**Kick-off: driverless transport robot for machining cells**

Integrators of machining cells ask us for a driverless robot that carries palletised work between CNC machines. They sell it with their cells and service it on site. Some will order the base bare, to drive under a rack and lift it.

**Load**
- Six pallets, for work up to 160 mm across, 530 kg in all. The bare base lifts 600 kg.
- At the cell, the pallets' top faces stand 950 mm above the floor, where the loading arm picks them. They travel at least 50 mm lower and rise in under 3 s.
- A rack leaves 290 mm of height, and between its legs 720 mm across and 1,100 mm along. It must keep its heading while the vehicle turns beneath it.

**Site**
- The robot must turn round in a 1.2 m aisle and reach 1.8 m/s.
- Floors have joints with steps up to 5 mm, and carry coolant and swarf.
- It works an 8 hour shift, on the move for about a quarter of it, and charges from the sites' 48 V stations.
- People share the aisles, so ISO 3691-4 applies.

**Service**
- One fitter changes the battery in five minutes, with the load still aboard.
- Empty, with its pallets, the robot weighs at most 250 kg, for the dealers' tail lifts.

**Business**
- 200 a year.
- The works cost should stay near 16,000 dollars, for a dealer price of about 35,000.
- We build machine-shop equipment. The tool for any one piece may cost 15,000 dollars at most, and two fitters assemble each robot.

Please bring a layout with its load sums, and say plainly where a target is in doubt.

**Design reasoning**

**One weight, two ways of loading it**

I budget 132 kg for the base and 70 kg for the top with its pallets. With 530 kg of work that makes 732 kg. The bare base with a 600 kg rack weighs the same, so one case of 7.2 kN serves both. Rolling at 2% takes 144 N. Starting at 1 m/s² takes 732 x 1 = 732 N more.

**Turning in the aisle**

A tricycle with its fixed axle near the rear castors' place, 340 mm behind the middle, would swing its nose through 2 x (490 + 340) = 1,660 mm. That fails in a 1.2 m aisle. Four steered wheels would fit, but need eight motors where two will do, and the cost aim rules them out. So two driven wheels stand on the middle line, with a castor near each corner. The body is 950 x 650 mm, 980 mm long over its bumpers. Its rounded ends keep the turning circle to 1,015 mm.

**Keeping the driven wheels on the floor**

Six wheels on a rigid frame would leave a driven wheel hanging over a hollow. Instead, each driven wheel shares a ductile iron rocker with a front castor. The rocker pivots 160 mm ahead of the wheel and swings 2.5° each way, so the wheel follows 7 mm up or down.

The pivots carry 340/500 of the weight and pass 140/300 of that to the wheels, about 0.32 in all. That is thin when empty, and a twisted floor can unload one pivot. A spring on each rocker's tail, 7.47 N/mm squeezed by 40 mm, pushes with 299 N. On levers of 246 and 160 mm it holds the wheel down with 460 N even where the rocker's castor bears nothing. On a level floor it adds about 310 N a wheel. Ballast for that would weigh 2 x 310 / 0.32 = 1.9 kN, nearly 200 kg, and break the mass limit.

Each wheel has a 750 W servo motor and a 15:1 gearbox inside the wheel. It gives 2.39 x 15 x 0.95 = 34 Nm steadily and 100 Nm at peak. Steady running needs 7 Nm, and a laden start (144 + 732) x 0.1 / 2 = 44 Nm. The gearbox bears 5 kN radially, against about 2 kN on the heavier wheel. At 3,000 rpm the robot runs 2.09 m/s. The tyres are NBR, which withstands cutting oil.

**Lifting in a low space**

The lowered deck must pass under 290 mm. The lift raises 600 kg and about 50 kg of its own parts, 6.4 kN in all. Four jack screws could do it. Plain ones, about 30% efficient, would need 6.4 kN x 50 mm / 0.3 / 3 s = 360 W on average, almost all of a 400 W motor. Ball screws are efficient, but the load would lean on the brake all the time. Either kind puts four threads in the swarf.

I choose four toggles with 70 mm links, driven together by one crank. They raise the deck from 260 to 320 mm. As the load leaves its rests, the knees stand 58 mm out and the rod acts 64 mm from the yoke's pivot, so it pushes with 2 x 58 x 6.4 / 64 = 11.6 kN. Its 20 mm pin then bears 11,600 / (20 x 15) = 39 MPa on a dry bush. The crank runs in its own 90 x 115 mm bearing, which takes that push. The rod runs 20 mm beyond it, so a tilting moment of 11.6 x 20 = 230 Nm stays with the gearbox, and its supplier must confirm that.

The motor and its 250:1 gearbox give 1.27 x 250 x 0.9 = 285 Nm. I estimate the need at 250 Nm with friction. The crank turns 145° at 72°/s, so a stroke takes 2 s. Both ends lie near dead centre: raised, the load turns the crank back with only about 25 Nm. Lowered, it stands on four set bolts and the linkage rests.

**Holding the load's heading**

A crossed roller bearing between lift frame and deck, rated 76.8 kN static, carries a ring gear of 120 teeth. A 24-tooth pinion and a 30:1 gearbox give 1.27 x 30 x 5 x 0.85 = 160 Nm at 120°/s. With its corners held to 0.3 m/s, the body turns at only 34°/s, so the deck can easily turn back against it. No cable crosses this axis, since the cabinet is passive.

**Castings where many seats meet**

The frame holds towers, posts, bosses and pads that must agree with each other. Welding it would mean many small pieces and a frame pulled out of true before milling. I make it one sand casting in A356, heat-treated to T6. Patterns suit 200 a year, and a die would break the tooling limit. Its walls have 1.5° of draft, and milled faces 3 mm of stock. The floor is 10 mm thick over about 0.42 m²: 11 kg, where iron would weigh 30 kg. Behind the wheel motors the walls thicken to 20 mm, because a step under one rear castor twists the frame there.

The rockers and the lift gearbox's bracket are ductile iron, also sand cast. Links and yoke arms are S355 plate, ground on both faces so that circlips seat. Pins are ground 42CrMo4.

**Cabinet and covers**

The work rests on a tray, four posts of 30 x 2 mm tube and the deck. The 1.5 mm sheet shell around them is clamped by its roof between posts and tray. Its walls carry nothing, and hang 2 mm clear of the deck. Nests and 176 mm pallets bring the top faces to 950 mm.

The base's shells and lids are 3 mm ABS, vacuum formed. Injection tools of this size are beyond the tooling limit. The opening round the lift keeps 25 mm from what passes it, for fingers.

**Seeing, stopping and power**

A safety scanner looks out through a 528 mm slot and sees 186°, past both front corners. A second one at the rear would cost too much. So the robot backs only onto its charger, or a little way off a step, at 0.1 m/s. Bumpers with tape switches stand 20 mm ahead of the shells. A safety controller reads these, both stop buttons and the wheels' encoders.

The 48 V, 30 Ah battery holds 1,440 Wh, or 180 W over 8 hours. The 24 V units take up to 96 W of that. Laden driving at 1.8 m/s takes 144 x 1.8 = 260 W at the wheels.

**Cables, building and service**

Cables are tied along the frame's walls, cross the wheel motors on sheet bridges, and have slack at the rockers and the lift frame. The floor units go in first, then the rockers, each built aside. The lift drive is lowered in with the lower half of its linkage as one, and the lift frame with the turntable follows. Covers, deck and battery come next, and the cabinet last.

The battery slides out backward over the bumper, with the lift at any height. Four screws hold its door, and the charge lead unplugs.

**Check against the brief**

The braking, which stands among the weak spots, the climbing of steps and the sums still missing below hold up the release.

- *530 kg on the pallets, 600 kg on the bare deck:* the lift's motor suffices, with 285 Nm against an estimated 250 Nm. The strength of deck, linkage and frame isn't shown: it has to be worked out for the worst height of the lift and a load off the middle, then tested under load. A rack must bear within 250 mm before and behind the middle.
- *Six pallets, work 160 mm across:* met, on 176 mm pallets.
- *Top faces at 950 mm:* met with the lift raised.
- *50 mm in 3 s:* 60 mm in 2 s plus ramps; to be timed laden.
- *Rack, 290 and 720 mm:* met, 260 and 650 mm. Its legs stand 657 mm from the middle, and the turning body sweeps 508 mm.
- *Heading kept:* the speed suffices, 120°/s against 34°/s; how closely the deck follows is to be tested.
- *1.2 m aisle:* met, 1,015 mm.
- *1.8 m/s:* met, 2.09 m/s at the motors' rated speed.
- *5 mm steps:* doubtful on wet floors, and to be tested. The front castors need about 1.35 kN. I estimate 1.8 kN of grip on a dry floor, and coolant may take it below the need. The rear ones need nearly as much. So the floor's joints are marked on the robot's map, and it meets them rolling at 0.5 m/s, with 732 x 0.5² / 2 = 92 J, where lifting all of it by 5 mm takes 7,200 x 0.005 = 36 J. Stopped against a step, it first backs off by 200 mm, as the run-up takes 0.5² / (2 x 1) = 0.13 m.
- *Coolant and swarf:* to be tested. The lift linkage has no bellows, so a way to keep swarf off its dry bushes, and coolant off the uncovered electrics below the opening, has to be worked out. People rely on the bumpers, and EPDM would swell in neat oil, so they are made of NBR like the tyres. They snap off for replacement.
- *8 hours from 48 V:* just missed on one charge, and to be tested. With every trip fully laden it may take 96 + 260 / 4 / 0.75 = 183 W, against the battery's 180 W. So the navigation computer sends it to a station for about an hour a shift, out of the six that it stands: at 20 A that brings 48 x 20 = 960 Wh. A battery aged to 80% would lack 8 x 183 - 0.8 x 1,440 = 312 Wh, and the converter's loss, starts and lifts add to that.
- *ISO 3691-4:* to be assessed, and open until the brakes and the scanner's fields are settled.
- *Battery in five minutes:* to be tested.
- *250 kg:* 202 kg is the budget, and the pieces may come to about 225 kg, which would raise the laden loads by 3%; to be weighed.
- *16,000 dollars:* not costed; bought units, castings and fitters' hours must be priced first. Two driven wheels, one scanner, sand castings and formed covers serve it.
- *15,000 dollars a tool, two fitters:* neither is shown. The frame's patterns, the covers' moulds and the bumper's tool need quotes, and the heavy lifts in assembly a plan for two.

Some weak spots stay open. Fully laden on a floor twisted by 6 mm, I expect a wheel to slip above about 1.1 m/s², so the drives start and stop the robot at 1 m/s². Braking above about 2 m/s² nods the body onto the rockers' buffers, and brakes as strong as the motors would stop the empty robot at 2 x 34 / 0.1 / 202 = 3.4 m/s². At a stop the drives therefore slow it first. The safety controller cuts their torque and closes the brakes at standstill, or at once if the encoders show no slowing. Where a drive or the power fails, the brakes still close at speed, and the limit of 2 m/s² is missed. Brakes of 20 Nm a wheel would keep to it, but would slow the laden robot at only 2 x 20 / 0.1 / 732 = 0.55 m/s². Laden, 1 m/s² takes 732 x 0.1 / 2 = 37 Nm a wheel, so no single torque suits both. Brakes that close in stages, or by the load, have to be worked out, and the model doesn't have them yet. The scanner's fields must be set from laden stops measured on a wet, twisted floor. Even dry, braking from 1.8 m/s at 1 m/s² takes 1.8² / (2 x 1) = 1.6 m, and coolant and the controls' delay add to that. At peak the lift and turntable motors could give about 500 and 300 Nm, where their gearboxes bear 300 and 40 x 5 x 0.95 = 190 Nm, so the drives limit them to that. The frame and the gearbox bracket are reamed together and stay a marked pair, as do the lift frame and its stay lugs.

design.py (build123d, millimetres) builds the pieces and their assembly, and ends with product, the parts list, where each made piece names the folder of its shop programs. Its other words: bodies: what moves as one, the first standing still; joins: how the copies of a body hold; joints: a tree, each at 0 in the pose drawn; stops: copies that meet at the end of a range; loops: pins that close a linkage; couples: gears, screws, belts and cables; rolls: how it runs on the floor; springs: their two ends; order: each copy with the way it comes from, and how far; show: about six seconds of the product at work; along: threaded on before the wire is fixed; carries: the load of its use; yearly: how many are made in a year; spec: the ratings, loads, sizes and flows of such a product; drives: what moves each axis; tools: tool points with their payload; harnesses: wires and cables with their ends, holds and runs, cut to length; tolerances: datums, sizes and fits that matter, by piece. Part 1 of 5:

FILE: design.py
"""Factory material transport robot: a lifting base with differential drive and turntable, under a pallet cabinet.
The front is at -x, the left side at -y; the origin is on the floor between the drive wheels. The lift stands raised."""
import functools
import math
from collections import defaultdict, namedtuple

from build123d import *


SIDES = (-1, 1)  # left, right; or front, rear
UP = (Align.CENTER, Align.CENTER, Align.MIN)
DOWN = (Align.CENTER, Align.CENTER, Align.MAX)
CLEAR = {3: 3.4, 4: 4.5, 5: 5.5, 6: 6.6, 8: 9, 10: 11}  # clearance holes
PITCH = {3: 0.5, 4: 0.7, 5: 0.8, 6: 1, 8: 1.25, 10: 1.5}
LEAD_IN = 0.5
EDGE_BREAK = 0.4  # on cut edges that a hand meets
PLAY = 0.2  # end play at a bush's flange or a circlip
CLINCH_HOLE, SINK_M5, SINK_M8, COUNTERBORE_M6, SPOT_FACE = 5.4, 11.3, 18, (11, 7), 20
X, Y, Z = Vector(1, 0, 0), Vector(0, 1, 0), Vector(0, 0, 1)

# Outline of the base
BASE_L, BASE_W, END_R, CORNER_R = 950, 650, 620, 90
CLEARANCE = 25
WHEEL_D, WHEEL_W, WHEEL_OUT = 200, 45, 320
AXLE_Z, WHEEL_IN = WHEEL_D / 2, WHEEL_OUT - WHEEL_W

# Shells and lids; an inset is measured inward from the outline of the base
SKIN = 3
SHELL_INSET, SHELL_Z, SHELL_TOP, SHELL_DRAFT, SHELL_EDGE_R, FLANGE_INSET = 5, 63, 192, 3, 6, 52
SILL_X, SILL_TOP = 170, 82
MOUTH_Y, BROW_Z, DIP_Z, DIP_Y = 296, 155, 118, (60, 118)
WINDOW_W, WINDOW_H, WINDOW_Z, WINDOW_R = 92, 42, 153, 7
REAR_MOUTH_Y, REAR_MOUTH_Z, DOOR_MOUTH = 246, (88, 169), (158, 185)  # the middle is open for the battery and its door: half width, top
NOSE_FLANGE_X = -378  # the front shell's flange reaches back to the pillars behind the laser's field
ARCH_R = 118
LID_INSET, LID_DRAFT, LID_EDGE_R, LID_GAP = 15, 20, 7, 3
LID_TOP = {-1: 222, 1: 210}
COLLAR = [(-400, 65), (-245, 228), (-125, 245), (-75, 262)]  # foot of the raised middle of the front lid
HATCH_X, HATCH_Y, HATCH_R = (-250, 218), 208, 30  # the lift rises through this opening, 25 clear of its edge (ISO 13854, fingers)
FENDER_R, FENDER_T, FENDER_BEND, FENDER_FOOT, FENDER_IN = 112, 5, 7, 160, 272
FENDER_SCREW, FENDER_RELIEF = (148, 304), (7, 30)
PILLARS = {end: [(end * x, s * y) for x, y in (inner, (190, 287)) for s in SIDES] for end, inner in zip(SIDES, ((392, 115), (417, 144)))}  # the battery passes between the rear ones
PILLAR_D, PILLAR_Z, PILLAR_STUD = 16, 65, 14
PILLAR_L = SHELL_TOP - SKIN - PILLAR_Z

# End panels and bumpers
PANEL_INSET, PANEL_T, PANEL_Z, PANEL_TOP, WRAP_X = 16, 2, 27, 182, 287
PANEL_R = END_R - PANEL_INSET
PANEL_SCREW_Y, PANEL_SCREW_X, PANEL_SCREW_Z = (-235, -90, 90, 235), 308, 51
BUMPER_TOP, BUMPER_REACH = 62, 15  # a bumper stands this far beyond the outline: 20 ahead of the shells and 5 beside them; it trips within 2, and gives 16 ahead
BUMPER_WALL, BUMPER_LEG, BUMPER_RIB, BUMPER_LIP, RIB_GAP = 4, 2.5, 3, (2, 5.5), 0.5  # lip: thick, high
BUMPER_MID = (PANEL_Z + BUMPER_TOP) / 2
BUMPER_RAIL, BUMPER_RAIL_X = (4, 29), WRAP_X + 5  # thick, wide
TAPE_Z, TAPE_T, TAPE_SEAT = (33, 45), 4, PANEL_INSET - BUMPER_RAIL[0]  # tape switch on the rail
TAPE_LEAD = {-1: (-60, 41, 8), 1: (172, 41, 8)}  # hole for its lead (y, z, d)
LASER_SLOT_W, LASER_SLOT_Z = 528, (77, 93)  # the laser sees 186 degrees, past both front corners
PANEL_STAY_W = 20
BUTTON_HOLE, SMALL_HOLE = 22.3, 16.2  # IEC 60947-5-1 panel holes
STOP_AT = {-1: (-190, 118), 1: (-190, 142)}  # to the side and height, in the frame of the front panel
BUTTONS_AT = [(222, 122), (150, 118)]
MAIN_SWITCH_AT, BRAKE_SWITCH_AT = (188, 142), (224, 142)
DISPLAY_W, DISPLAY_H, DISPLAY_SCREW_Y = 70, 28, 56
CHARGE_W, CHARGE_H, CHARGE_Z, CHARGE_SCREW_Y = 100, 30, 110, 62
BATTERY_WAY, BATTERY_DOOR, BATTERY_DOOR_T = (135, SHELL_Z), (152, SHELL_Z, PANEL_TOP), 1.5  # notch in the rear panel and the door over it: half width, heights
BATTERY_DOOR_SCREWS = [(s * 144, z) for s in SIDES for z in (90, 166)]
DOOR_BUFFERS = [(s * 120, 128) for s in SIDES]  # squeezed 0.8, they hold the battery home in its socket

# Deck and cabinet
DECK_L, DECK_W, DECK_R, DECK_T, DECK_TOP = 850, 600, 520, 8, 320
STROKE = 60
CAB_T, CAB_TOP, CAB_W, CAB_SHOULDER, CAB_BEND, CAB_CORNER = 1.5, 828, 460, (398, 490), 35, 25
CORNER_PULL = 30  # a corner strip is struck and trimmed this far from square to the side
CAB_Z = DECK_TOP + 2  # the welded shell hangs clear of the deck
CAB_MOUNT = (500, 350)
DOOR_L, DOOR_H, DOOR_Z, DOOR_LAP, DOOR_R = 400, 220, 655, 20, 15
TRIM_L, TRIM_W, TRIM_H, TRIM_BEND, TRIM_NOTCH, TRIM_FLANGE = 676, 444, 45, 3, (228, 22), 20
TRIM_RETURN_Y = TRIM_W / 2 - TRIM_NOTCH[1] - 5
TRAY_T, SPACER_H = 12, TRIM_H + 1  # the tray stands on its spacers, clear of the trim
TRAY_Z = CAB_TOP + SPACER_H
STATIONS = [(x, s * y) for x, y in ((-270, 124), (0, 155), (270, 124)) for s in SIDES]
NEST_D, NEST_H, NEST_BORE, NEST_PCD = 130, 34, 84, 112
NEST_PILOT, NEST_PIN_AT = (96, 3), (0, 55)
PALLET_D, PALLET_H, PALLET_SPIGOT = 176, 30, 16
NEST_CHAMFER, PALLET_LAND, PALLET_TAPER = 3, 2, 15  # only a short land centres the pallet, so it can't wedge when tilted
FIXTURES = {"small": (110, 90, 30), "large": (140, 104, 42)}
FIXTURE_RECESS, FIXTURE_RECESS_Y = (10, 24, 20, 5), 28  # two in each end of the large one, for the fingers that lift the work: deep, wide, high, radius
PLATE_WORK, RISER, BLOCK_WORK, WORK_SCREWS = (120, 90, 12), (96, 40), (56, 46, 66), 30
TUBE, TUBE_WALL, TUBE_R, POST_X, RAIL_Z = 30, 2, 4, 200, (400, 780)  # cabinet frame
FOOT_T, CAP_W, CAP_T, SPACER_D = 8, 44, 12, 30
POSTS = [(i * POST_X, j * CAB_MOUNT[1] / 2) for i in SIDES for j in SIDES]
POST_L = CAB_TOP - CAB_T - CAP_T - DECK_TOP - FOOT_T
TRIM_SCREW = (130, TRIM_W / 2 - TRIM_NOTCH[1] + 12)

# Wheel drives and rockers
Servo = namedtuple("Servo", "square length spigot pcd screw shaft shaft_l lead")
SERVO_750, SERVO_400 = Servo(80, 150, 70, 90, 6, 19, 35, 36), Servo(60, 120, 50, 70, 5, 14, 30, 92)  # 80 and 60 servo flanges
SERVO_FLANGE, LEAD_BOX, LEAD_PITCH = 8, 14, 22
WHEEL_RATIO, LIFT_RATIO, TURN_RATIO = 15, 250, 30
HUB_D, HUB_BORE, HUB_RECESS, HUB_WEB, HUB_PCD = 170, 112, 154, (12, 22), 134
TYRE_KEYS, TYRE_KEY = (8, 33), (4, 1.5)  # grooves that key the tyre to the rim: where they start; wide, deep
CAP_D, CAP_SHEET, CAP_PCD = 152, 3, 80
DRIVE_PCD = 108
# The pivots put a third of the weight on the drive wheels. A spring on each rocker's tail adds to that, and keeps the wheel pressed down
# where a twist in the floor takes the weight off its pivot. The drives ramp at 1 m/s2.
ROCKER_X, ROCKER_Z, ROCKER_SWING = -160, 94, 2.5
ROCKER_OUT, ROCKER_T, ROCKER_WEB, ROCKER_BOSS_R, ROCKER_HUB_R = 262, 16, 13, 66, 26
ROCKER_ARM, ROCKER_RAMP = 24, (-124, -80)  # the castor twists the arm, so it is thick to behind the hub; between these x it runs out into the web
ROCKER_IN = ROCKER_OUT - ROCKER_T
SHAFT_D, SHAFT_HEAD, SHAFT_SEAT_Y, SHAFT_LOCK_Y = 25, (35, 5), 220, 184
SHAFT_FIT, SHAFT_BLOCK_X, SHAFT_BLOCK_TOP = SHAFT_D - 0.04, (ROCKER_X - 29, ROCKER_X + 24), ROCKER_Z + 24
BUSH_WALL, BUSH_CHAMFER = 1.5, 1.7  # ISO 3547 flanged bushes: the seat's chamfer clears the radius under the flange
ROCKER_HUB_Y = SHAFT_SEAT_Y + PLAY + BUSH_WALL
SHAFT_HEAD_Y = ROCKER_OUT + BUSH_WALL + PLAY
SHAFT_EYE_D, LONG_BUSH = SHAFT_D + 2 * BUSH_WALL, 21.5
GROOVE_W, CLIP_T, GROOVE_D = 1.3, 1.2, {20: 19, 25: 23.9}  # DIN 471
CASTOR_X, CASTOR_Y, CASTOR_H, CASTOR_D, CASTOR_TRAIL, CASTOR_HOLES, CASTOR_PLATE, CASTOR_WELL_R = 320, 222, 100, 75, 20, 64, 6, 67
CASTOR_PAD, CASTOR_PAD_T, CASTOR_PAD_IN = 84, 14, 182  # the pad's inner end is milled, 4 clear of the lift motor
BUFFER_X, BUFFER_Y, BUFFER_D, BUFFER_H = 84, 254, 20, 20  # the rocker's tail swings between two buffers
TAIL_X, TAIL_FLAT_X = BUFFER_X + 16, ROCKER_BOSS_R + 3
SPRING_X, SPRING_D, SPRING_WIRE, SPRING_COILS, SPRING_FREE, SPRING_L = 86, 32, 3.6, 10, 110, 70  # it stands on the tail, round the upper buffer
SPRING_SEAT_Z, SPRING_FLANGE, SPRING_SPIGOT = 95, 3, (24, 5)  # a spigot centres each end of the spring: across, high
SPRING_Z = SPRING_SEAT_Z + SPRING_FLANGE
SPRING_TOP = SPRING_Z + SPRING_L
UPPER_BUFFER_Z = SPRING_TOP - SPRING_SPIGOT[1]
ROCKER_STOP_X, ROCKER_STOP_Z, ROCKER_STOP_H, ROCKER_STOP_SCREWS = (110, 156), 128, 55, (118, 146)

# Lift: two toggles a side, a coupler between their knees, and a stay against moving lengthwise
PIVOT_X, PIVOT_Z, TOP_PIVOT_Z, LINK = 165, 142, 280, 70
LINK_T, ARM_T, EYE_R, LINK_W, PIN_D, PIN_SEAT, PIN_COVER = 15, 19, 19, 28, 20, 25, 10
GROUND_OFF = 0.5  # links, arms and lugs are cut from 16, 20 and 25 plate and ground on both faces, so that the circlips seat
PIN_FIT, PIN_PRESS = PIN_D - 0.04, PIN_D + 0.05  # both ground; the press fit is H7/s6
PIN_COLLAR = (29, 2)  # a pressed pin stops on it
PIN_FLANGE, PIN_FLANGE_PCD, TOWER_W = (42, 4), 32, 50  # the pins in the casting slide in and are screwed by a flange
EYE_D = PIN_D + 2 * BUSH_WALL
FLANGE_GAP = PLAY + BUSH_WALL
COLLAR_GAP = PIN_COLLAR[1] + FLANGE_GAP
PIN_TIP = GROOVE_W + 2
ARM_IN = 114
ARM_OUT = ARM_IN + ARM_T
TOWER_Y = ARM_OUT + FLANGE_GAP
SHAFT_RUN = SHAFT_HEAD_Y - TOWER_Y  # a rocker's shaft runs through the foot of the front tower
ARM_HUB_R, ARM_HUB_L, REAR_SEAT, REAR_LOCK_Y = 21, 60, 40, 160  # a rear arm's 175 Nm of twist bears on two bushes, with 22 MPa at their edges
REAR_RUN, REAR_TOWER_TOP = ARM_HUB_L + 2 * FLANGE_GAP + REAR_SEAT, PIVOT_Z + 24
STAY, STAY_POST, LUG_T = 275, (-215, 198), 24
STAY_IN = ARM_OUT + LUG_T + COLLAR_GAP
STAY_POST_Y = STAY_IN + LINK_T + FLANGE_GAP
STAY_LUG = (STAY_POST[0] + math.sqrt(STAY**2 - STROKE**2 / 4), STAY_POST[1] + STROKE / 2)
LUG_SCREWS, LUG_DOWELS = [(x, 50) for x in (-88, -40, 8)], [(x, 50) for x in (-68, -12)]  # from the lug's pin
LUG_DOWEL, LUG_HEEL = (8, 40), 18
CRANK_AT, THROW, ROD, CRANK_D, CRANK_T = (-290, 130), 29, 112, 96, 25
CRANK_PCD, CRANK_PILOT = 63, (40, 4)  # ISO 9409-1-63 flange
CRANK_BEARING, CRANK_BEARING_Z, CRANK_BALL = (90, 115, 13), 9, 7  # 61818; it takes the rod's 11 kN off the gearbox
CRANK_SEAT = CRANK_BEARING[0] + 0.02  # k5, as the inner ring turns under the load
HOUSING_D, HOUSING_FLANGE, HOUSING_PCD = 124, (152, 8), 138
ROD_IN = 81
CRANK_Y = -ROD_IN + COLLAR_GAP + CRANK_T  # output face of the lift gearbox
BARREL_D, YOKE_EYE_R = 36, 28
LIFT_BOX_L, LIFT_BOX_D, LIFT_BOX_FLANGE, LIFT_BOX_PCD = 110, 110, (28, 8, 145), 135  # flange: behind the output face, thick, across
BRACKET_T, BRACKET_R, BRACKET_W, BRACKET_Z, BRACKET_FOOT = 20, 78, 78, 50, 14
BRACKET_X = (CRANK_AT[0] - 78, CRANK_AT[0] + 96)  # the foot is short in front, where the laser stands
BRACKET_Y = CRANK_Y + LIFT_BOX_FLANGE[0]
BRACKET_EYES = [(s * 60, 60) for s in SIDES]  # from the crank's axis: the lift drive is hoisted by them
BRACKET_BACK = BRACKET_Y - 17  # milled seat of the crank housing
BRACKET_DOWELS = [(x - s * 12, BRACKET_Y + 6) for x, s in zip(BRACKET_X, SIDES)]
BRACKET_SCREWS = [(x, y + dy) for x, y in BRACKET_DOWELS for dy in (18, 40)]

# Turntable
LIFT_L, LIFT_Z, LIFT_FLOOR, LIFT_H, LIFT_RAIL = 376, 262, 12, 44, 25
SLEW_D, SLEW_OD, SLEW_B, SLEW_PITCH, SLEW_ROLLER, SLEW_N, SLEW_PCI, SLEW_PCO, SLEW_SINK = 90, 210, 25, 147.5, 10, 12, 112, 187, 8.6
SLEW_SEAT_D, SLEW_Z = 136, LIFT_Z + LIFT_FLOOR + 1
SLEW_SPIGOT, SLEW_WINDOW = (SLEW_D - 0.04, 5), 76  # the spigot and the gearbox's pilot set the gears' centre distance
GUARD_W, GUARD_H, GUARD_SCREW = 254, 47, (99, 19)
MODULE, GEAR_TEETH, PINION_TEETH, BACKLASH = 2, 120, 24, 0.1
GEAR_T, GEAR_BORE, GEAR_RECESS, GEAR_PILOT, DECK_PCD, GEAR_ROOM = 14, 160, 2, (170, 3), 196, (256, 12)
GEAR_Z = DECK_TOP - DECK_T - GEAR_T
PINION_X = MODULE * (GEAR_TEETH + PINION_TEETH) / 2
PINION_BORE, PINION_HUB, PINION_KEY, PINION_Z = 16, (36, 16), (5, 10.3), GEAR_Z - 1
TURN_BOX, TURN_BOX_FLANGE, TURN_BOX_PILOT, TURN_BOX_NOSE, TURN_BOX_PCD = 62, 70, 60, 18, 75  # the nose holds a taper roller bearing close under the pinion
TURN_INPUT = (55, 64)  # ahead of the output's axis, below the mounting face

# Cast frame
FLOOR_Z, RIM_INSET, WALL_Y, WALL_T, WALL_TOP, DRAFT, STOCK = 35, 30, 145, 10, 96, 1.5, 3
JOG_X, JOG_Y, JOG_T, CROSS_T = (-90, 56), 78, 20, 12  # the walls step in round the wheel motors; a cross wall joins them ahead of these
# A step under one rear castor twists the frame, so behind the motors the walls are thick, slant out and are widely blended
MOTOR_WALL_T, MOTOR_WALL_R, JOG_SLANT_X, JOG_SLANT_R = 12, 20, (70, 96), 30
NOSE_SLOPE = ((-432, 68), (-228, 91.5, 60), (-192, 118))  # the walls' tops pass under the laser's field, and sweep up into the towers
HAUNCH = ((-300, 3), (-215, 17))  # there the walls thicken: x, and how far outward from their middle
GIRDER_Y, GIRDER_X, GIRDER_T = -85, -364, 14  # runs under the connecting rod, from the gearbox bracket's front foot back into the left wall
OUTRIGGER_X, OUTRIGGER_TOP = 200, 56
POCKETS = {"block": [(-148, 150), (-148, 210), (-177, 210), (-177, 194), (-202, 194), (-202, 159), (-177, 159), (-177, 150)],
           "tower": [(151, 142), (179, 142), (179, 167), (151, 167)]}  # cores hollow the rockers' blocks and the rear towers from below
POCKET_TOP = 70
SILL_Y, CUTTER_R, GATE_FLAT, CAST_R, RIM_R = 317, 10, 2, 2.5, 7
PLINTH_Z = BRACKET_Z - 3  # thicker floor under the lift drive
PLINTH_TOE = [(-409, WALL_Y), (-409, 98), (-375, 98)]  # reaches round a front pillar's boss, and feeds it
PLINTH = [(-344, -WALL_Y), (-344, -92), (-184, -92), (-184, 39), (-344, 39), (-344, WALL_Y), *PLINTH_TOE, *[(x, -y) for x, y in PLINTH_TOE[::-1]]]
REAR_SHELF_T, FRONT_SHELF_Z, FRONT_SHELF_T = 12, 140, 4
REAR_POSTS, FRONT_POSTS = [(225, 150), (365, 150), (225, 260), (402, 205)], [(-356, 146), (-248, 279), (-131, 196)]
# Ribs as thick as the plinth join the rear posts and the rockers' stops to the bosses and sills that the risers feed
FEED_RIBS, FEED_RIB_W = [((365, 146), (421, 146)), ((368, 155), (399, 200)), ((221, 264), (196, 290)), ((132, BUFFER_Y + 5), (132, 300))], 22
DRAINS, DRAIN_D = [(x, s * y) for x, y in ((-210, 118), (-135, 64), (-65, 55), (-80, 205), (100, 112), (180, 252), (404, 167), (420, 30)) for s in SIDES], 10
REAR_SHELF_TOP, FRONT_SHELF_TOP = CASTOR_H + REAR_SHELF_T, FRONT_SHELF_Z + FRONT_SHELF_T
# Lowered, the lift frame and the heels of its lugs stand on four set bolts, and the linkage and its rod are unloaded: x, y, height of the head
RESTS = [(x, s * y, z - STROKE) for x, y, z in ((-100, 125, LIFT_Z), (60, 145, STAY_LUG[1] - LUG_HEEL)) for s in SIDES]
REST_OUT, REST_BOLT, REST_HEAD, REST_NUT = 36, 50, (16, 6.4), 5

# Electrics: middle of each unit, and its pattern of screws
BATTERY_X, BATTERY_Z, BATTERY = 313, 65, (230, 260, 116)  # it slides on two runners, over the power board and out over the bumper
RUNNER_X, RUNNER_Y, RUNNER_W = (212, 440), 113, 10
STRAP_X, STRAP_W, STRAP_T, STRAP_BEND, STRAP_FOOT, STRAP_SCREWS = 272, 60, 2, 2, 153, (36, 288)
STRAP_Y, STRAP_TOP, STRAP_TIE_Y, UNIT_FOOT, SENSOR_HOLE = BATTERY[1] / 2 + 1, BATTERY_Z + BATTERY[2] + 1, 80, 3, 12.5
DRAWER, DRAWER_NOSE, DRAWER_Z, DRAWER_SCREWS = (22, 36, 28), (32, 18, 14), 72, (0, 46)  # the socket that the battery slides onto
DRAWER_AT = (BATTERY_X - (BATTERY[0] + DRAWER[0]) / 2, 0)
AMP_AT, AMP, AMP_SCREWS = (300, 216), (120, 96, 44), (100, 108)
CAMERA_Z, CAMERA_SCREWS, CAMERA_WINDOW, CAMERA_SPACER = FLOOR_Z + 1, (30, 56), 36, 25  # a low pad, which freezes with the floor
LASER_AT, LASER_Z, LASER, LASER_SCREWS, LASER_BAY = (-414, 0), 31, (80, 80, 95), (56, 56), (-372, 48)  # the bay is milled through the rim: its back, half width
COMPUTER_AT, COMPUTER, COMPUTER_SCREWS = (-280, 88), (110, 72, 32), (96, 82)
IMU_AT, IMU_SCREWS = (-10, -56), (42, 0)
CONVERTER_AT, CONVERTER_SCREWS = (87, 199), (56, 0)
CONTACTORS, CONTACTOR_SCREWS, CONTACTOR_H, CONTACTOR_POLES = [(48, s * 40) for s in SIDES], (0, 54), 44, (0, 20)  # of the drives, of the charger
DIODE_AT, DIODE, DIODE_SCREWS, DIODE_POLES = (126, 50), (66, 20, 30), (80, 0), (24, 0)
RESISTOR_AT, BRAKE_RESISTOR, RESISTOR_SCREWS = (157, 211), (66, 28, 24), (36, 38)
SAFETY_AT, SAFETY, SAFETY_SCREWS = (-340, 238), (70, 80, 38), (0, 92)
POWER_AT, POWER_BOARD, POWER_SCREWS = (328, 0), (114, 200), (104, 190)  # its fuses lie just inside the battery door
BOARD_PADS, BOARD_PAD_D = [(51, s * 32) for s in SIDES], 12  # they back the board where its fuses are pressed in
POWER_COVER_T, POWER_COVER_SPACER, POWER_COVER_SCREWS = 3, 40, [(x, s * 83) for x in (98, 150) for s in SIDES]
POWER_COVER_X, POWER_COVER_Y = (24, 172), 91
CONTROL_AT, CONTROL_BOARD, CONTROL_SCREWS = (-314, -232), (116, 84), (106, 74)
BOARD_T, STANDOFF = 1.6, 6
# Heavy plugs of the power board: middle between the two pins, their pitch, their holes
POWER_PLUGS = {"battery": ((-32.5, 0), 10.9, 3.8), "left": ((-32.5, -79), 10.9, 3.8), "right": ((-32.5, 79), 10.9, 3.8), "loop": ((-41.5, 22), 7.2, 2.7), "charge": ((40.5, 62), 7.2, 2.7)}
SMALL_PLUGS, PEG_AHEAD = {"control": ((-46.5, 43), 7.7), "converter": ((-46.5, 60.5), 0)}, 5.82  # Micro-Fit: middle of the pins, pitch of the pegs
POWER_POSTS, POST_H = {"feed": (-49, -43), "return": (-49, -59)}, 8  # M5 posts for the leads to the drives' contactor
SENSOR_X, SENSOR_Y, SENSOR_Z, SENSOR_SEAT_Y = (-342, -258), -120, 92, -134
SENSOR_SCREWS = [(x, SENSOR_SEAT_Y) for x in (-333, -296)]  # in bosses beside the wall; a driver passes beside the switches
CONTACT, CONTACT_Y, CONTACT_SINK, CHARGE_X, SLEEVE_D, SLEEVE_FLANGE = (34, 22, 6), 24, 2, (-465, -441), 10, (14, 2)
SLEEVE_L = CHARGE_X[1] - CHARGE_X[0] - CONTACT_SINK
STOP_DEEP, STOP_BLOCK, NUT_SEAT = 47, (20, 38), PANEL_T + 0.18  # a nut's rim bears on the panel's hollow side
BUTTON_DEEP, SWITCH_DEEP, SENSOR_L, SENSOR_TIP, DISPLAY_DEEP = 26, 36, 45, 18, 20
CAMERA, IMU, CONVERTER, CONTACTOR_D = (44, 42), (32, 16), (46, 70, 24), 40
AMP_PORT, AMP_ROWS, AMP_TOP_PORTS = 20, (13, 33), (-35, 5, 35)
TIE_H, PANEL_TIE = 6, {-1: (145, 168), 1: (168, 170)}
# Cable tie mounts: x, y, z of the seat, and the bundle's heading in degrees
FRAME_TIES = {"turn power": (88, -WALL_Y, WALL_TOP, 90), "turn feedback": (106, -WALL_Y, WALL_TOP, 90), "left supply": (126, -WALL_Y, WALL_TOP, 90),
              "right supply": (122, WALL_Y, WALL_TOP, 90), "converter": (100, WALL_Y, WALL_TOP, 90), "middle": (0, 56, FLOOR_Z, 0), "tower": (PIVOT_X + 14, -147, REAR_TOWER_TOP, 90),
              "left plug": (190, -88, FLOOR_Z, 12), "right plug": (190, 88, FLOOR_Z, -12)}
BOSS_TIES = {"nose": (-247, SENSOR_SEAT_Y, SENSOR_Z, 90), "cross": (-115, -20, WALL_TOP + 1, 0), "camera": (-115, 40, WALL_TOP + 1, -20)}  # beside the walls that the lift's rod strains
FRONT_SHELF_TIE = (-356, 168)
BRIDGE_Y, BRIDGE_W, BRIDGE_SCREWS, BRIDGE_TIES, BRIDGE_LANE = 220, 32, (-174, -154), (-95, 45), 12  # carries the cables over a wheel motor
BRIDGE_LINE = [(-182, FRONT_SHELF_TOP), (-140, FRONT_SHELF_TOP), (-115, 157), (60, 157)]


def around(r, degrees, about=(0, 0)):
    return about[0] + r * math.cos(math.radians(degrees)), about[1] + r * math.sin(math.radians(degrees))


def ring_of(pcd, count, first=0, about=(0, 0)):
    return [around(pcd / 2, first + 360 * k / count, about) for k in range(count)]


def grid_of(dx, dy, about=(0, 0)):
    return [(about[0] + i * dx / 2, about[1] + j * dy / 2) for i in SIDES for j in SIDES]


def level(z):
    return Plane.XY.offset(z)


def upright(y):
    """A plane across y whose sketch reads (x, z); it faces -y."""
    return Plane.XZ.offset(-y)


def span(x0, x1, y0, y1, r=0):
    """A rectangle between two pairs of limits."""
    with BuildSketch() as sketch:
        with Locations(((x0 + x1) / 2, (y0 + y1) / 2)):
            RectangleRounded(abs(x1 - x0), abs(y1 - y0), r) if r else Rectangle(abs(x1 - x0), abs(y1 - y0))
    return sketch.sketch


def outline(points, r=0):
    """A polygon with rounded corners; a third number in a point is that corner's own radius."""
    corners = [p[:2] for p in points]
    turning = sum(a[0] * b[1] - a[1] * b[0] for a, b in zip(corners, corners[1:] + corners[:1]))
    with BuildSketch() as sketch:
        Polygon(*(corners if turning > 0 else corners[::-1]), align=None)
        for p in points:
            if radius := (p[2] if len(p) > 2 else r):
                fillet(sketch.vertices().sort_by_distance((p[0], p[1], 0))[0], radius)
    return sketch.sketch


def barrel(length, width, end_r, corner_r=0):
    """Straight sides between two arcs."""
    x = length / 2 - end_r + math.sqrt(end_r**2 - width**2 / 4)
    with BuildSketch() as sketch:
        with BuildLine():
            for s in SIDES:
                ThreePointArc((s * x, -s * width / 2), (s * length / 2, 0), (s * x, s * width / 2))
                Line((s * x, s * width / 2), (-s * x, s * width / 2))
        make_face()
        if corner_r:
            fillet(sketch.vertices(), corner_r)
    return sketch.sketch


def plan(inset):
    return barrel(BASE_L - 2 * inset, BASE_W - 2 * inset, END_R - inset, CORNER_R - inset)


def on_panel(y, z, depth=0):
    """The plane that touches the front panel's outer face at y and z, moved inward by depth; it faces out, its y is up."""
    out = Vector(-math.sqrt(1 - (y / PANEL_R) ** 2), y / PANEL_R, 0)
    return Plane(Vector(END_R - BASE_L / 2, 0, z) + out * (PANEL_R - depth), x_dir=Vector(0, 0, 1).cross(out), z_dir=out)


def facing(at, out, x_dir=None):
    """The plane at a point whose z points along out."""
    return Plane(at, x_dir=x_dir or (X if abs(Vector(out).X) < 1e-6 else Z.cross(Vector(out))), z_dir=out)


def rims(plate):
    """The outer edges of both faces of a plate that lies flat."""
    return [edge for face in plate.faces().filter_by(Plane.XY) for edge in face.outer_wire().edges()]


def turned(profile):
    """A half section (r, z), to revolve about z."""
    return Plane.XZ * outline(profile)


# Drilled holes are listed, so that the piece and its program share them. depth: to the end of the full diameter; sink: across the countersink;
# together: a dowel's hole, finished through both pieces at once.
Drilled = namedtuple("Drilled", "at along d depth tap thread ream sink together", defaults=(0, 0, False, 0, False))


def drilled(at, along, d, depth, sink=0):
    return Drilled(Vector(at), along, d, depth, sink=sink)


def reamed(at, along, d, depth, lead_in=LEAD_IN):
    return Drilled(Vector(at), along, d, depth, ream=True, sink=d + 2 * lead_in)


def dowelled(at, along, d, depth):
    return reamed(at, along, d, depth)._replace(together=True)


def tapped(at, along, m, thread, through=False):
    thread += 2 * PITCH[m] if through else 0
    return Drilled(Vector(at), along, round(m - PITCH[m] + 0.01, 1), thread + 3 * PITCH[m], m, thread)


def drill(holes):
    """Cuts listed holes into the part that is being built."""
    cutters = []
    for h in holes:
        r, mouth = h.d / 2, (h.tap or h.d) / 2
        section = [(0, -0.2), (h.sink / 2 + 0.2, -0.2), (mouth, h.sink / 2 - mouth)] if h.sink else [(0, -0.2), (mouth, -0.2)]
        section += [(mouth, h.thread), (r, h.thread)] if h.tap else []
        section += [(r, h.depth), (0, h.depth + r / math.tan(math.radians(59)))]
        face = Face(Wire.make_polygon([(a, 0, b) for a, b in section]))
        cutters.append(facing(h.at, h.along) * Solid.revolve(face, 360, Axis.Z))
    add(cutters, mode=Mode.SUBTRACT)


def knee(pivot_x, drop=0):
    """The knee of a toggle, (x, z), with the lift so far down."""
    rise = (TOP_PIVOT_Z - drop - PIVOT_Z) / 2
    return pivot_x - math.sqrt(LINK**2 - rise**2), PIVOT_Z + rise


def crank_angle(drop=0):
    """The crank's angle from +x toward +z, with the lift so far down."""
    dx, dz = (a - b for a, b in zip(knee(-PIVOT_X, drop), CRANK_AT))
    reach = math.hypot(dx, dz)
    return math.degrees(math.atan2(dz, dx) + math.acos((reach**2 + THROW**2 - ROD**2) / (2 * reach * THROW)))


def crank_pin(drop=0):
    return around(THROW, crank_angle(drop), CRANK_AT)


# ---------------------------------------------------------------- covers of the base
@functools.cache
def tub(wall=0, below=0):
    """The body that both shells are cut from; with a wall, the room inside it."""
    with BuildPart() as body:
        with BuildSketch(level(SHELL_Z - below)):
            add(plan(SHELL_INSET + wall - below * math.tan(math.radians(SHELL_DRAFT))))
        extrude(amount=SHELL_TOP - wall - SHELL_Z + below, taper=SHELL_DRAFT)
        fillet(body.edges().group_by(Axis.Z)[-1], SHELL_EDGE_R - wall)
    return body.part


def mouth():
    """The front shell's opening, (y, z): it leaves a brow that dips round the display."""
    half = [(DIP_Y[0], DIP_Z, 14), (DIP_Y[1], BROW_Z, 20), (MOUTH_Y, BROW_Z, 8), (MOUTH_Y, SHELL_Z - 20, 0)]
    return outline(half + [(-y, z, r) for y, z, r in half[::-1]])


def rear_mouth():
    (low, high), (door, top) = REAR_MOUTH_Z, DOOR_MOUTH
    half = [(door, top, 7), (door, high, 6), (REAR_MOUTH_Y, high, 14), (REAR_MOUTH_Y, low, 14), (door, low, 8), (door, SHELL_Z - 20, 0)]
    return outline(half + [(-y, z, r) for y, z, r in half[::-1]])


def top_opening():
    return plan(FLANGE_INSET) & span(NOSE_FLANGE_X, BASE_L, -BASE_W, BASE_W)


def sill_notch():
    return outline([(-SILL_X + 12, SHELL_Z - 20), (-SILL_X, SILL_TOP, 7), (-BASE_L / 2, SILL_TOP), (-BASE_L / 2, SHELL_Z - 20)])


def shell(end):
    outer, room = tub(), tub(SKIN, 1)
    with BuildPart() as part:
        add(outer)
        add(room, mode=Mode.SUBTRACT)
        split(bisect_by=Plane.YZ, keep=Keep.TOP if end > 0 else Keep.BOTTOM)
        extrude(level(SHELL_TOP - 2 * SKIN) * top_opening(), 3 * SKIN, mode=Mode.SUBTRACT)
        with Locations((0, 0, AXLE_Z)):
            Cylinder(ARCH_R, BASE_W, rotation=(90, 0, 0), mode=Mode.SUBTRACT)
        if end < 0:
            extrude(Plane.YZ * mouth(), BASE_L / 2, dir=(-1, 0, 0), mode=Mode.SUBTRACT)
            with BuildSketch(Plane.YZ):
                with Locations((0, WINDOW_Z)):
                    RectangleRounded(WINDOW_W, WINDOW_H, WINDOW_R)
            extrude(amount=-BASE_L / 2, mode=Mode.SUBTRACT)
            extrude(Plane.XZ * sill_notch(), BASE_W / 2, both=True, mode=Mode.SUBTRACT)
        else:
            extrude(Plane.YZ * rear_mouth(), BASE_L / 2, dir=(1, 0, 0), mode=Mode.SUBTRACT)
        with Locations(*[(x, y, SHELL_TOP) for x, y in PILLARS[end]]):
            Hole(CLEAR[5] / 2, SKIN)
    return part.part


def make_front_shell():
    return shell(-1)


def make_rear_shell():
    return shell(1)


@functools.cache
def crown(end, wall=0, below=0):
    """The raised body of a lid (the rear one runs on past the middle seam); with a wall, the room inside it."""
    past = 40 if end > 0 else -8
    if end < 0:
        foot = outline([*COLLAR, (past, COLLAR[-1][1]), (past, -COLLAR[-1][1]), *[(x, -y) for x, y in COLLAR[::-1]]], 24)
    else:
        foot = plan(LID_INSET) & span(-past, BASE_L, -BASE_W, BASE_W)
        foot = fillet(foot.vertices().group_by(Axis.X)[0], 24)
    slope = math.radians(LID_DRAFT)
    with BuildPart() as body:
        with BuildSketch(level(SHELL_TOP - below)):
            add(foot)
            if wall:
                offset(amount=below * math.tan(slope) - wall / math.cos(slope))
        extrude(amount=LID_TOP[end] - wall - SHELL_TOP + below, taper=LID_DRAFT)
        fillet(body.edges().group_by(Axis.Z)[-1], LID_EDGE_R - wall)
    return body.part


def fender_notch(side):
    half = math.sqrt(ARCH_R**2 - (SHELL_TOP - AXLE_Z) ** 2)
    return span(-half, half, side * (FENDER_IN - 2), side * (BASE_W / 2 + 5), 5)


def lid(end):
    outer, room = crown(end), crown(end, SKIN, 1)
    with BuildPart() as part:
        add(outer)
        if end < 0:
            extrude(level(SHELL_TOP) * plan(LID_INSET - 1), SKIN)
            fillet(part.faces().filter_by(Plane.XY).sort_by(Axis.Z)[1].inner_wires()[0].edges(), SKIN)
        add(room, mode=Mode.SUBTRACT)
        split(bisect_by=Plane.YZ.offset(end * LID_GAP / 2), keep=Keep.TOP if end > 0 else Keep.BOTTOM)
        extrude(level(SHELL_TOP) * span(*HATCH_X, -HATCH_Y, HATCH_Y, HATCH_R), 40, mode=Mode.SUBTRACT)
        for s in SIDES:
            extrude(level(SHELL_TOP) * fender_notch(s), 40, mode=Mode.SUBTRACT)
        with Locations(*[(x, y, LID_TOP[end]) for x, y in PILLARS[end]]):
            Hole(CLEAR[5] / 2)
    return part.part


def make_front_lid():
    return lid(-1)


def make_rear_lid():
    return lid(1)


def panel_screws(depth=0):
    """The planes of the screws that hold an end panel and its bumper rail; they face out."""
    ends = [facing((-PANEL_SCREW_X, s * (BASE_W / 2 - PANEL_INSET - depth), PANEL_SCREW_Z), Y * s) for s in SIDES]
    return [on_panel(y, PANEL_SCREW_Z, depth) for y in PANEL_SCREW_Y] + ends


def panel_cuts(end):
    """Round holes (y, z, d) and windows on the middle (width, z0, z1) in the arc of an end panel."""
    holes = [(y, PANEL_SCREW_Z, CLEAR[5]) for y in PANEL_SCREW_Y] + [(*STOP_AT[end], BUTTON_HOLE), TAPE_LEAD[end]]
    if end < 0:
        holes += [(*at, SMALL_HOLE) for at in BUTTONS_AT] + [(s * DISPLAY_SCREW_Y, WINDOW_Z, CLEAR[4]) for s in SIDES]
        return holes, [(LASER_SLOT_W, *LASER_SLOT_Z), (DISPLAY_W + 1, WINDOW_Z - DISPLAY_H / 2 - 0.5, WINDOW_Z + DISPLAY_H / 2 + 0.5)]
    holes += [(*at, BUTTON_HOLE) for at in (MAIN_SWITCH_AT, BRAKE_SWITCH_AT)] + [(*at, CLINCH_HOLE) for at in BATTERY_DOOR_SCREWS]
    return holes, [(2 * BATTERY_WAY[0], BATTERY_WAY[1], PANEL_TOP + 10)]


def battery_door_cuts():
    holes = [(*at, CLEAR[4]) for at in BATTERY_DOOR_SCREWS] + [(s * CHARGE_SCREW_Y, CHARGE_Z, CLEAR[5]) for s in SIDES] + [(*at, CLEAR[5]) for at in DOOR_BUFFERS]
    return holes, [(CHARGE_W + 1, CHARGE_Z - CHARGE_H / 2 - 0.5, CHARGE_Z + CHARGE_H / 2 + 0.5)]


def pierce(holes, windows):
    """Cuts the holes and windows of the rolled sheet that is being built."""
    for y, z, d in holes:
        add(on_panel(y, z, 2 * PANEL_T) * Solid.make_cylinder(d / 2, 4 * PANEL_T), mode=Mode.SUBTRACT)
    for width, z0, z1 in windows:
        extrude(Plane.YZ * span(5 - width / 2, width / 2 - 5, z0, z1), BASE_L / 2, dir=(-1, 0, 0), mode=Mode.SUBTRACT)
        for s in SIDES:  # the ends stand square to the sheet
            extrude(on_panel(s * width / 2, 0) * span(0, s * 14, z0, z1, 3), 2 * PANEL_T, both=True, mode=Mode.SUBTRACT)


def panel(end):
    """Both end panels are drawn at the front; the rear one is turned round."""
    with BuildPart() as part:
        with BuildSketch(level(PANEL_Z)):
            add(plan(PANEL_INSET))
            add(plan(PANEL_INSET + PANEL_T), mode=Mode.SUBTRACT)
            add(span(-BASE_L, -WRAP_X, -BASE_W, BASE_W), mode=Mode.INTERSECT)
        extrude(amount=PANEL_TOP - PANEL_Z)
        pierce(*panel_cuts(end))
        with Locations(*panel_screws()[-2:]):
            Hole(CLEAR[5] / 2, 2 * PANEL_T)
    return part.part


def make_front_panel():
    return panel(-1)


def make_rear_panel():
    return panel(1)


def make_panel_stay():
    """Holds the front panel above the laser's slot. Drawn on the right."""
    (x, y), half = FRONT_POSTS[0], PANEL_STAY_W / 2
    with BuildPart() as part:
        extrude(plan(PANEL_INSET + PANEL_T) & span(-BASE_L, x + half, y - half, y + half, 4), PANEL_T, dir=Z)
        with Locations((x, y)):
            Hole(CLEAR[6] / 2)
    return part.part


def make_battery_door():
    """Lies on the rear panel and carries the charge contacts. With it off, the battery is drawn out backward at any height of the lift,
    which makes the robot dead and lays its fuses open.."""
    half, low, high = BATTERY_DOOR
    with BuildPart() as part:
        with BuildSketch(level(low)):
            add(plan(PANEL_INSET - BATTERY_DOOR_T))
            add(plan(PANEL_INSET), mode=Mode.SUBTRACT)
            add(span(-BASE_L, -WRAP_X, -half, half), mode=Mode.INTERSECT)
        extrude(amount=high - low)
        pierce(*battery_door_cuts())
    return part.part


def wrapped(section, to_x=-WRAP_X, reach=0):
    """A section (inset, z) drawn round the front of the base, or so far ahead of it."""
    edge = (Pos(-reach, 0) * plan(0) & span(-BASE_L, to_x, -BASE_W, BASE_W)).edges().sort_by(Axis.X)[:-1]
    with BuildPart() as part:
        sweep(Plane((to_x, -BASE_W / 2, 0), x_dir=(0, 1, 0), z_dir=(1, 0, 0)) * section, path=Wire(edge))
    return part.part


def bumper_body():
    """The two-lobed outside, solid to behind the panel."""
    back, waist = 2 * PANEL_INSET + BUMPER_REACH, BUMPER_MID
    return wrapped(outline([(back, PANEL_Z), (0, PANEL_Z, 7), (0, waist - 3, 3), (2, waist, 1), (0, waist + 3, 3), (0, BUMPER_TOP, 7), (back, BUMPER_TOP)]), reach=BUMPER_REACH)


def bumper_room():
    """The hollow of the bumper and all behind it. It leaves two lips that hook behind the rail, and a rib that presses the tape switch and then folds."""
    back, low, high, rib = 2 * PANEL_INSET + BUMPER_REACH, PANEL_Z + BUMPER_LEG, BUMPER_TOP - BUMPER_LEG, sum(TAPE_Z) / 2
    channel = wrapped(outline([(back, low), (BUMPER_WALL, low, 4), (BUMPER_WALL, high, 4), (back, high)]), reach=BUMPER_REACH)
    kept = [wrapped(span(PANEL_INSET - BUMPER_LIP[0], PANEL_INSET, z, z + s * BUMPER_LIP[1])) for s, z in zip(SIDES, (BUMPER_TOP, PANEL_Z))]
    kept.append(wrapped(span(-BUMPER_REACH, TAPE_SEAT - TAPE_T - RIB_GAP, rib - BUMPER_RIB / 2, rib + BUMPER_RIB / 2)))
    with BuildPart() as room:
        add(channel)
        add(kept, mode=Mode.SUBTRACT)
        extrude(plan(PANEL_INSET), 2 * BUMPER_MID, dir=Z)
    return room.part


def make_bumper():
    body, room = bumper_body(), bumper_room()
    with BuildPart() as part:
        add(body)
        add(room, mode=Mode.SUBTRACT)
    return part.part


def bumper_rail_section():
    """A flat T, (inset, z): its stem lies on the panel."""
    neck, head, stem = PANEL_INSET - BUMPER_LIP[0], BUMPER_RAIL[1] / 2, BUMPER_TOP - BUMPER_MID - BUMPER_LIP[1]
    half = [(TAPE_SEAT, head), (neck, head), (neck, stem), (PANEL_INSET, stem)]
    return [(inset, BUMPER_MID + s * z) for s in SIDES for inset, z in half[::s]]


def bumper_rail_holes():
    t = BUMPER_RAIL[0]
    spots = [(p, CLEAR[5]) for p in panel_screws(-t)] + [(on_panel(y, z, -t), d) for y, z, d in TAPE_LEAD.values()]
    return [drilled(p.origin, -p.z_dir, d, t + 1) for p, d in spots]


def make_bumper_rail():
    strip = wrapped(outline(bumper_rail_section()), -BUMPER_RAIL_X)
    with BuildPart() as part:
        add(strip)
        drill(bumper_rail_holes())
    return part.part

def make_fender():
    """Drawn on the right side, on the frame's rim."""
    out, foot = FENDER_R + FENDER_T, BUMPER_TOP
    with BuildPart() as part:
        with BuildSketch(upright(WHEEL_OUT)):
            with Locations((0, AXLE_Z)):
                Circle(out)
                Circle(FENDER_R, mode=Mode.SUBTRACT)
            add(span(-out, out, -out, AXLE_Z), mode=Mode.SUBTRACT)
            for s in SIDES:
                add(outline([(s * FENDER_R, AXLE_Z), (s * FENDER_R, foot, FENDER_BEND + FENDER_T), (s * FENDER_FOOT, foot),
                             (s * FENDER_FOOT, foot + FENDER_T), (s * out, foot + FENDER_T, FENDER_BEND), (s * out, AXLE_Z)]))
        extrude(amount=WHEEL_OUT - FENDER_IN, dir=(0, -1, 0))
        extrude(span(-FENDER_FOOT, FENDER_FOOT, WHEEL_OUT - FENDER_RELIEF[0], WHEEL_OUT), foot + FENDER_RELIEF[1], mode=Mode.SUBTRACT)  # the feet pass behind the shells
        chamfer(part.faces().sort_by(Axis.Y)[-1].edges().sort_by(Axis.Z)[2:], EDGE_BREAK)
        with Locations(*[(s * FENDER_SCREW[0], FENDER_SCREW[1], foot) for s in SIDES]):
            Hole(CLEAR[5] / 2)
    return part.part


# ---------------------------------------------------------------- cabinet
def cabinet_side_line(wall=CAB_T):
    """The right wall, (y, z), from the foot up, so far under its outer face."""
    wide, narrow, (low, high) = DECK_W / 2 - wall, CAB_W / 2 - wall, CAB_SHOULDER
    up = (CAB_T - wall) * math.tan(math.atan2(wide - narrow, high - low) / 2)
    return [(wide, CAB_Z, 0), (wide, low + up, CAB_BEND + CAB_T - wall), (narrow, high + up, CAB_BEND + wall), (narrow, CAB_TOP, 0)]


@functools.cache
def cabinet_body(wall=CAB_T):
    """The room inside the walls; without a wall, the cabinet's outside."""
    line = cabinet_side_line(wall)
    with BuildPart() as body:
        extrude(Plane.YZ * outline(line + [(-y, z, r) for y, z, r in line[::-1]]), DECK_L, both=True)
        extrude(barrel(DECK_L - 2 * wall, DECK_W + 20, DECK_R - wall), CAB_TOP + 10, mode=Mode.INTERSECT)
        fillet([e for e in body.edges() if abs(e.center().X) > DECK_L / 4 and CAB_Z + 1 < e.center().Z < CAB_TOP - 1], CAB_CORNER - wall)
    return body.part


def cabinet_faces():
    """The inner faces of the front wall, of the front right corner and of the right wall."""
    faces = cabinet_body().faces().sort_by(Axis.X)
    right = [f for f in faces if f.center().Y > CAB_W / 4]
    return faces[:1], [f for f in right if f.center().X < -DECK_L / 4], [f for f in right if abs(f.center().X) < DECK_L / 4]


def make_cabinet_end():
    face, = cabinet_faces()[0]
    with BuildPart() as part:
        thicken(face, CAB_T)
    return part.part


@functools.cache
def make_right_cabinet_corner():
    """Its trimmed edges leave a V against the side and the end."""
    faces, outside = cabinet_faces()[1], cabinet_body(0)
    with BuildPart() as part:
        add([Solid.extrude(face, around(2 * CAB_T, 90 + CORNER_PULL)) for face in faces])
        add(outside, mode=Mode.INTERSECT)
    return part.part


def make_left_cabinet_corner():
    right = make_right_cabinet_corner()
    with BuildPart() as part:
        mirror(right, Plane.XZ)
    return part.part


def door_screws():
    return [(i * (DOOR_L + DOOR_LAP) / 2, DOOR_Z + j * (DOOR_H + DOOR_LAP) / 2) for i in (-1, 0, 1) for j in SIDES]


def cabinet_side(door):
    faces = cabinet_faces()[2]
    with BuildPart() as part:
        for face in faces:
            thicken(face, CAB_T)
        if door:
            with BuildSketch(upright(CAB_W / 2)):
                with Locations((0, DOOR_Z)):
                    RectangleRounded(DOOR_L, DOOR_H, DOOR_R)
                with Locations(*door_screws()):
                    Circle(CLINCH_HOLE / 2)
            extrude(amount=CAB_T, mode=Mode.SUBTRACT)
    return part.part


def make_cabinet_side():
    return cabinet_side(False)


def make_cabinet_door_side():
    return cabinet_side(True)


def make_service_panel():
    with BuildPart() as part:
        with BuildSketch():
            RectangleRounded(DOOR_L + 2 * DOOR_LAP, DOOR_H + 2 * DOOR_LAP, 10)
            with Locations(*[(x, z - DOOR_Z) for x, z in door_screws()]):
                Circle(CLEAR[4] / 2, mode=Mode.SUBTRACT)
        extrude(amount=CAB_T)
        chamfer(part.faces().sort_by(Axis.Z)[-1].outer_wire().edges(), EDGE_BREAK)
    return part.part


def make_cabinet_top():
    with BuildPart() as part:
        with BuildSketch():
            add(barrel(DECK_L - 2 * CAB_T, CAB_W - 2 * CAB_T, DECK_R - CAB_T, CAB_CORNER - CAB_T))
            with Locations(*POSTS):
                Circle(CLEAR[10] / 2, mode=Mode.SUBTRACT)
            with GridLocations(2 * TRIM_SCREW[0], 2 * TRIM_SCREW[1], 2, 2):
                Circle(CLINCH_HOLE / 2, mode=Mode.SUBTRACT)
        extrude(amount=CAB_T)
    return part.part


def tube_vent(length):
    return [drilled((TUBE / 2, 0, length / 2), -X, 4, TUBE_WALL + 1)]


def tube(length):
    with BuildPart() as part:
        with BuildSketch():
            RectangleRounded(TUBE, TUBE, TUBE_R)
            RectangleRounded(TUBE - 2 * TUBE_WALL, TUBE - 2 * TUBE_WALL, TUBE_R - TUBE_WALL, mode=Mode.SUBTRACT)
        extrude(amount=length)
        drill(tube_vent(length))
    return part.part


def make_cabinet_post():
    return tube(POST_L)


def make_long_rail():
    return tube(2 * POST_X - TUBE)


def make_cross_rail():
    return tube(CAB_MOUNT[1] - TUBE)


def make_post_foot():
    toe = CAB_MOUNT[0] / 2 - POST_X
    with BuildPart() as part:
        extrude(span(-CAP_W / 2, toe + 18, -CAP_W / 2, CAP_W / 2, 6), FOOT_T)
        with Locations((toe, 0)):
            Hole(CLEAR[8] / 2)
    return part.part


def post_cap_holes():
    return [tapped((0, 0, CAP_T), -Z, 8, CAP_T, True)]


def make_post_cap():
    with BuildPart() as part:
        with BuildSketch():
            RectangleRounded(CAP_W, CAP_W, 6)
        extrude(amount=CAP_T)
        drill(post_cap_holes())
    return part.part


def make_tray_spacer():
    with BuildPart() as part:
        Cylinder(SPACER_D / 2, SPACER_H, align=UP)
        chamfer(part.edges().filter_by(GeomType.CIRCLE), LEAD_IN)
        Hole(CLEAR[8] / 2)
    return part.part


def make_trim_end():
    """Drawn at the rear, standing on z = 0."""
    x0, x1, y0, y1, t = TRIM_NOTCH[0], TRIM_L / 2, TRIM_RETURN_Y, TRIM_W / 2, CAB_T
    half = [(x1, y1, TRIM_BEND + t), (x0, y1, TRIM_BEND + t), (x0, y0, 0), (x0 + t, y0, 0), (x0 + t, y1 - t, TRIM_BEND), (x1 - t, y1 - t, TRIM_BEND)]
    with BuildPart() as part:
        extrude(outline(half + [(x, -y, r) for x, y, r in half[::-1]]), TRIM_H)
    return part.part


def make_trim_side():
    """Drawn on the right, standing on z = 0."""
    y, t = TRIM_W / 2 - TRIM_NOTCH[1], CAB_T
    section = outline([(y, TRIM_H), (y, 0, TRIM_BEND + t), (y + TRIM_FLANGE, 0), (y + TRIM_FLANGE, t), (y + t, t, TRIM_BEND), (y + t, TRIM_H)])
    with BuildPart() as part:
        extrude(Plane.YZ * section, TRIM_NOTCH[0], both=True)
        with Locations(*[(s * TRIM_SCREW[0], TRIM_SCREW[1]) for s in SIDES]):
            Hole(CLEAR[4] / 2)
    return part.part


def tray_holes():
    return ([tapped((*p, TRAY_T), -Z, 6, TRAY_T, True) for at in STATIONS for p in ring_of(NEST_PCD, 4, 45, at)]
            + [drilled((*p, TRAY_T), -Z, CLEAR[8], TRAY_T + 1, sink=SINK_M8) for p in POSTS])


def tray_outline():
    return span(-TRIM_L / 2, TRIM_L / 2, -TRIM_W / 2, TRIM_W / 2, 6)


def make_tray():
    with BuildPart() as part:
        with BuildSketch():
            add(tray_outline())
            with Locations(*STATIONS):
                Circle(NEST_PILOT[0] / 2, mode=Mode.SUBTRACT)
        extrude(amount=TRAY_T)
        chamfer(rims(part), EDGE_BREAK)
        drill(tray_holes())
    return part.part


def nest_holes():
    return [drilled((*p, NEST_H), -Z, CLEAR[6], NEST_H + 1) for p in ring_of(NEST_PCD, 4, 45)] + [reamed((*NEST_PIN_AT, NEST_H), -Z, 8, 14)]


def make_nest():
    r, bore, pilot, c = NEST_D / 2, NEST_BORE / 2, NEST_PILOT[0] / 2 - 0.1, LEAD_IN
    with BuildPart() as part:
        revolve(turned([(bore, -NEST_PILOT[1]), (pilot - c, -NEST_PILOT[1]), (pilot, c - NEST_PILOT[1]), (pilot, 0), (r, 0), (r, NEST_H - 2), (r - 2, NEST_H),
                        (bore + NEST_CHAMFER, NEST_H), (bore, NEST_H - NEST_CHAMFER)]), Axis.Z)
        drill(nest_holes())
        with Locations(*[(*p, NEST_H) for p in ring_of(NEST_PCD, 4, 45)]):
            Hole(COUNTERBORE_M6[0] / 2, COUNTERBORE_M6[1])
    return part.part


def pallet_holes():
    grips = [drilled((s * PALLET_D / 2, 0, PALLET_H / 2), X * -s, 12, 12) for s in SIDES]  # for the fingers of the cell's arm
    return [tapped((s * WORK_SCREWS / 2, 0, PALLET_H), -Z, 8, 20) for s in SIDES] + [drilled((*NEST_PIN_AT, 0), Z, 8.5, 10, sink=12)] + grips


def make_pallet():
    r, spigot, land = PALLET_D / 2, NEST_BORE / 2 - 0.1, NEST_CHAMFER + PALLET_LAND
    tip = spigot - (PALLET_SPIGOT - land) * math.tan(math.radians(PALLET_TAPER))
    with BuildPart() as part:
        revolve(turned([(0, -PALLET_SPIGOT), (tip, -PALLET_SPIGOT), (spigot, -land), (spigot, 0), (r - 1, 0), (r, 1), (r, PALLET_H - 1),
                        (r - 1, PALLET_H), (0, PALLET_H)]), Axis.Z)
        drill(pallet_holes())
    return part.part


def work_holes(height, sink=0):
    return [drilled((s * WORK_SCREWS / 2, 0, height), -Z, CLEAR[8], height + 1, sink) for s in SIDES]


def work_block(size, sink=0):
    with BuildPart() as part:
        Box(*size, align=UP)
        drill(work_holes(size[2], sink))
    return part.part


def make_small_fixture():
    return work_block(FIXTURES["small"])


def fixture_recesses():
    deep, wide, _, r = FIXTURE_RECESS
    return [span(x - deep, x + deep, y - wide / 2, y + wide / 2, r) for x, y in grid_of(FIXTURES["large"][0], 2 * FIXTURE_RECESS_Y)]


def make_large_fixture():
    with BuildPart() as part:
        add(work_block(FIXTURES["large"]))
        for recess in fixture_recesses():
            extrude(level(FIXTURES["large"][2]) * recess, -FIXTURE_RECESS[2], mode=Mode.SUBTRACT)
    return part.part


def make_plate_blank():
    return work_block(PLATE_WORK, SINK_M8)


def make_block_blank():
    return work_block(BLOCK_WORK, SINK_M8)


def make_riser():
    with BuildPart() as part:
        Cylinder(RISER[0] / 2, RISER[1], align=UP)
        drill(work_holes(RISER[1]))
    return part.part


# ---------------------------------------------------------------- cast frame
def standing(sketch, top, foot=FLOOR_Z):
    """A wall or boss of the frame: its top outline, growing by the draft and blended into the floor."""
    with BuildPart() as part:
        extrude(Plane((0, 0, top), x_dir=X, z_dir=-Z) * sketch.mirror(Plane.XZ), top - foot + 1, dir=(0, 0, -1))
        draft([f for f in part.faces() if abs(f.normal_at().Z) < 0.1], level(top), DRAFT)
        if foot == FLOOR_Z:
            box = part.part.bounding_box()
            with Locations((box.center().X, box.center().Y, foot)):
                Box(box.size.X + 3 * CAST_R, box.size.Y + 3 * CAST_R, 2, align=DOWN)
            *cells, apron = part.faces().filter_by(Plane.XY).group_by(Axis.Z)[1].sort_by(lambda face: len(face.wires()))
            fillet([e for rim in (apron.inner_wires()[0], *cells) for e in rim.edges()], CAST_R)
    return part.part


def disc(at, r):
    with BuildSketch() as sketch:
        with Locations(at):
            Circle(r)
    return sketch.sketch


def inside_corners(solid):
    """The sharp hollow edges of a casting."""
    sides = defaultdict(list)
    for face in solid.faces():
        for edge in face.edges():
            sides[edge].append(face.normal_at(edge @ 0.5))
    return [e for e, n in sides.items() if len(n) == 2 and n[0].dot(n[1]) < 0.9 and solid.is_inside(e @ 0.5 + (n[0] - n[1]).normalized() * 0.3)]


def frame_bosses():
    """Round bosses with a milled top and a tapped hole: (x, y), radius, height, thread, its depth."""
    bosses = [(p, 12, PILLAR_Z, 8, 20) for end in SIDES for p in PILLARS[end]]
    bosses += [((x, s * y), 10, CASTOR_H, 8, 20) for x, y in REAR_POSTS for s in SIDES]
    bosses += [((x, s * y), 8, FRONT_SHELF_Z, 6, 20) for x, y in FRONT_POSTS for s in SIDES]
    bosses += [((x, y), 11, z - REST_OUT, 10, 26) for x, y, z in RESTS]
    bosses += [(p, 7, SENSOR_Z, 4, 12) for p in SENSOR_SCREWS] + [((x, y), 7, z, 4, 12) for x, y, z, _ in BOSS_TIES.values()]
    bosses += [(p, 6, DRAWER_Z, 4, 12) for p in pattern_of(DRAWER_SCREWS, DRAWER_AT)]
    return bosses + [(p, 6, WALL_TOP - POWER_COVER_SPACER, 4, 12) for p in POWER_COVER_SCREWS]
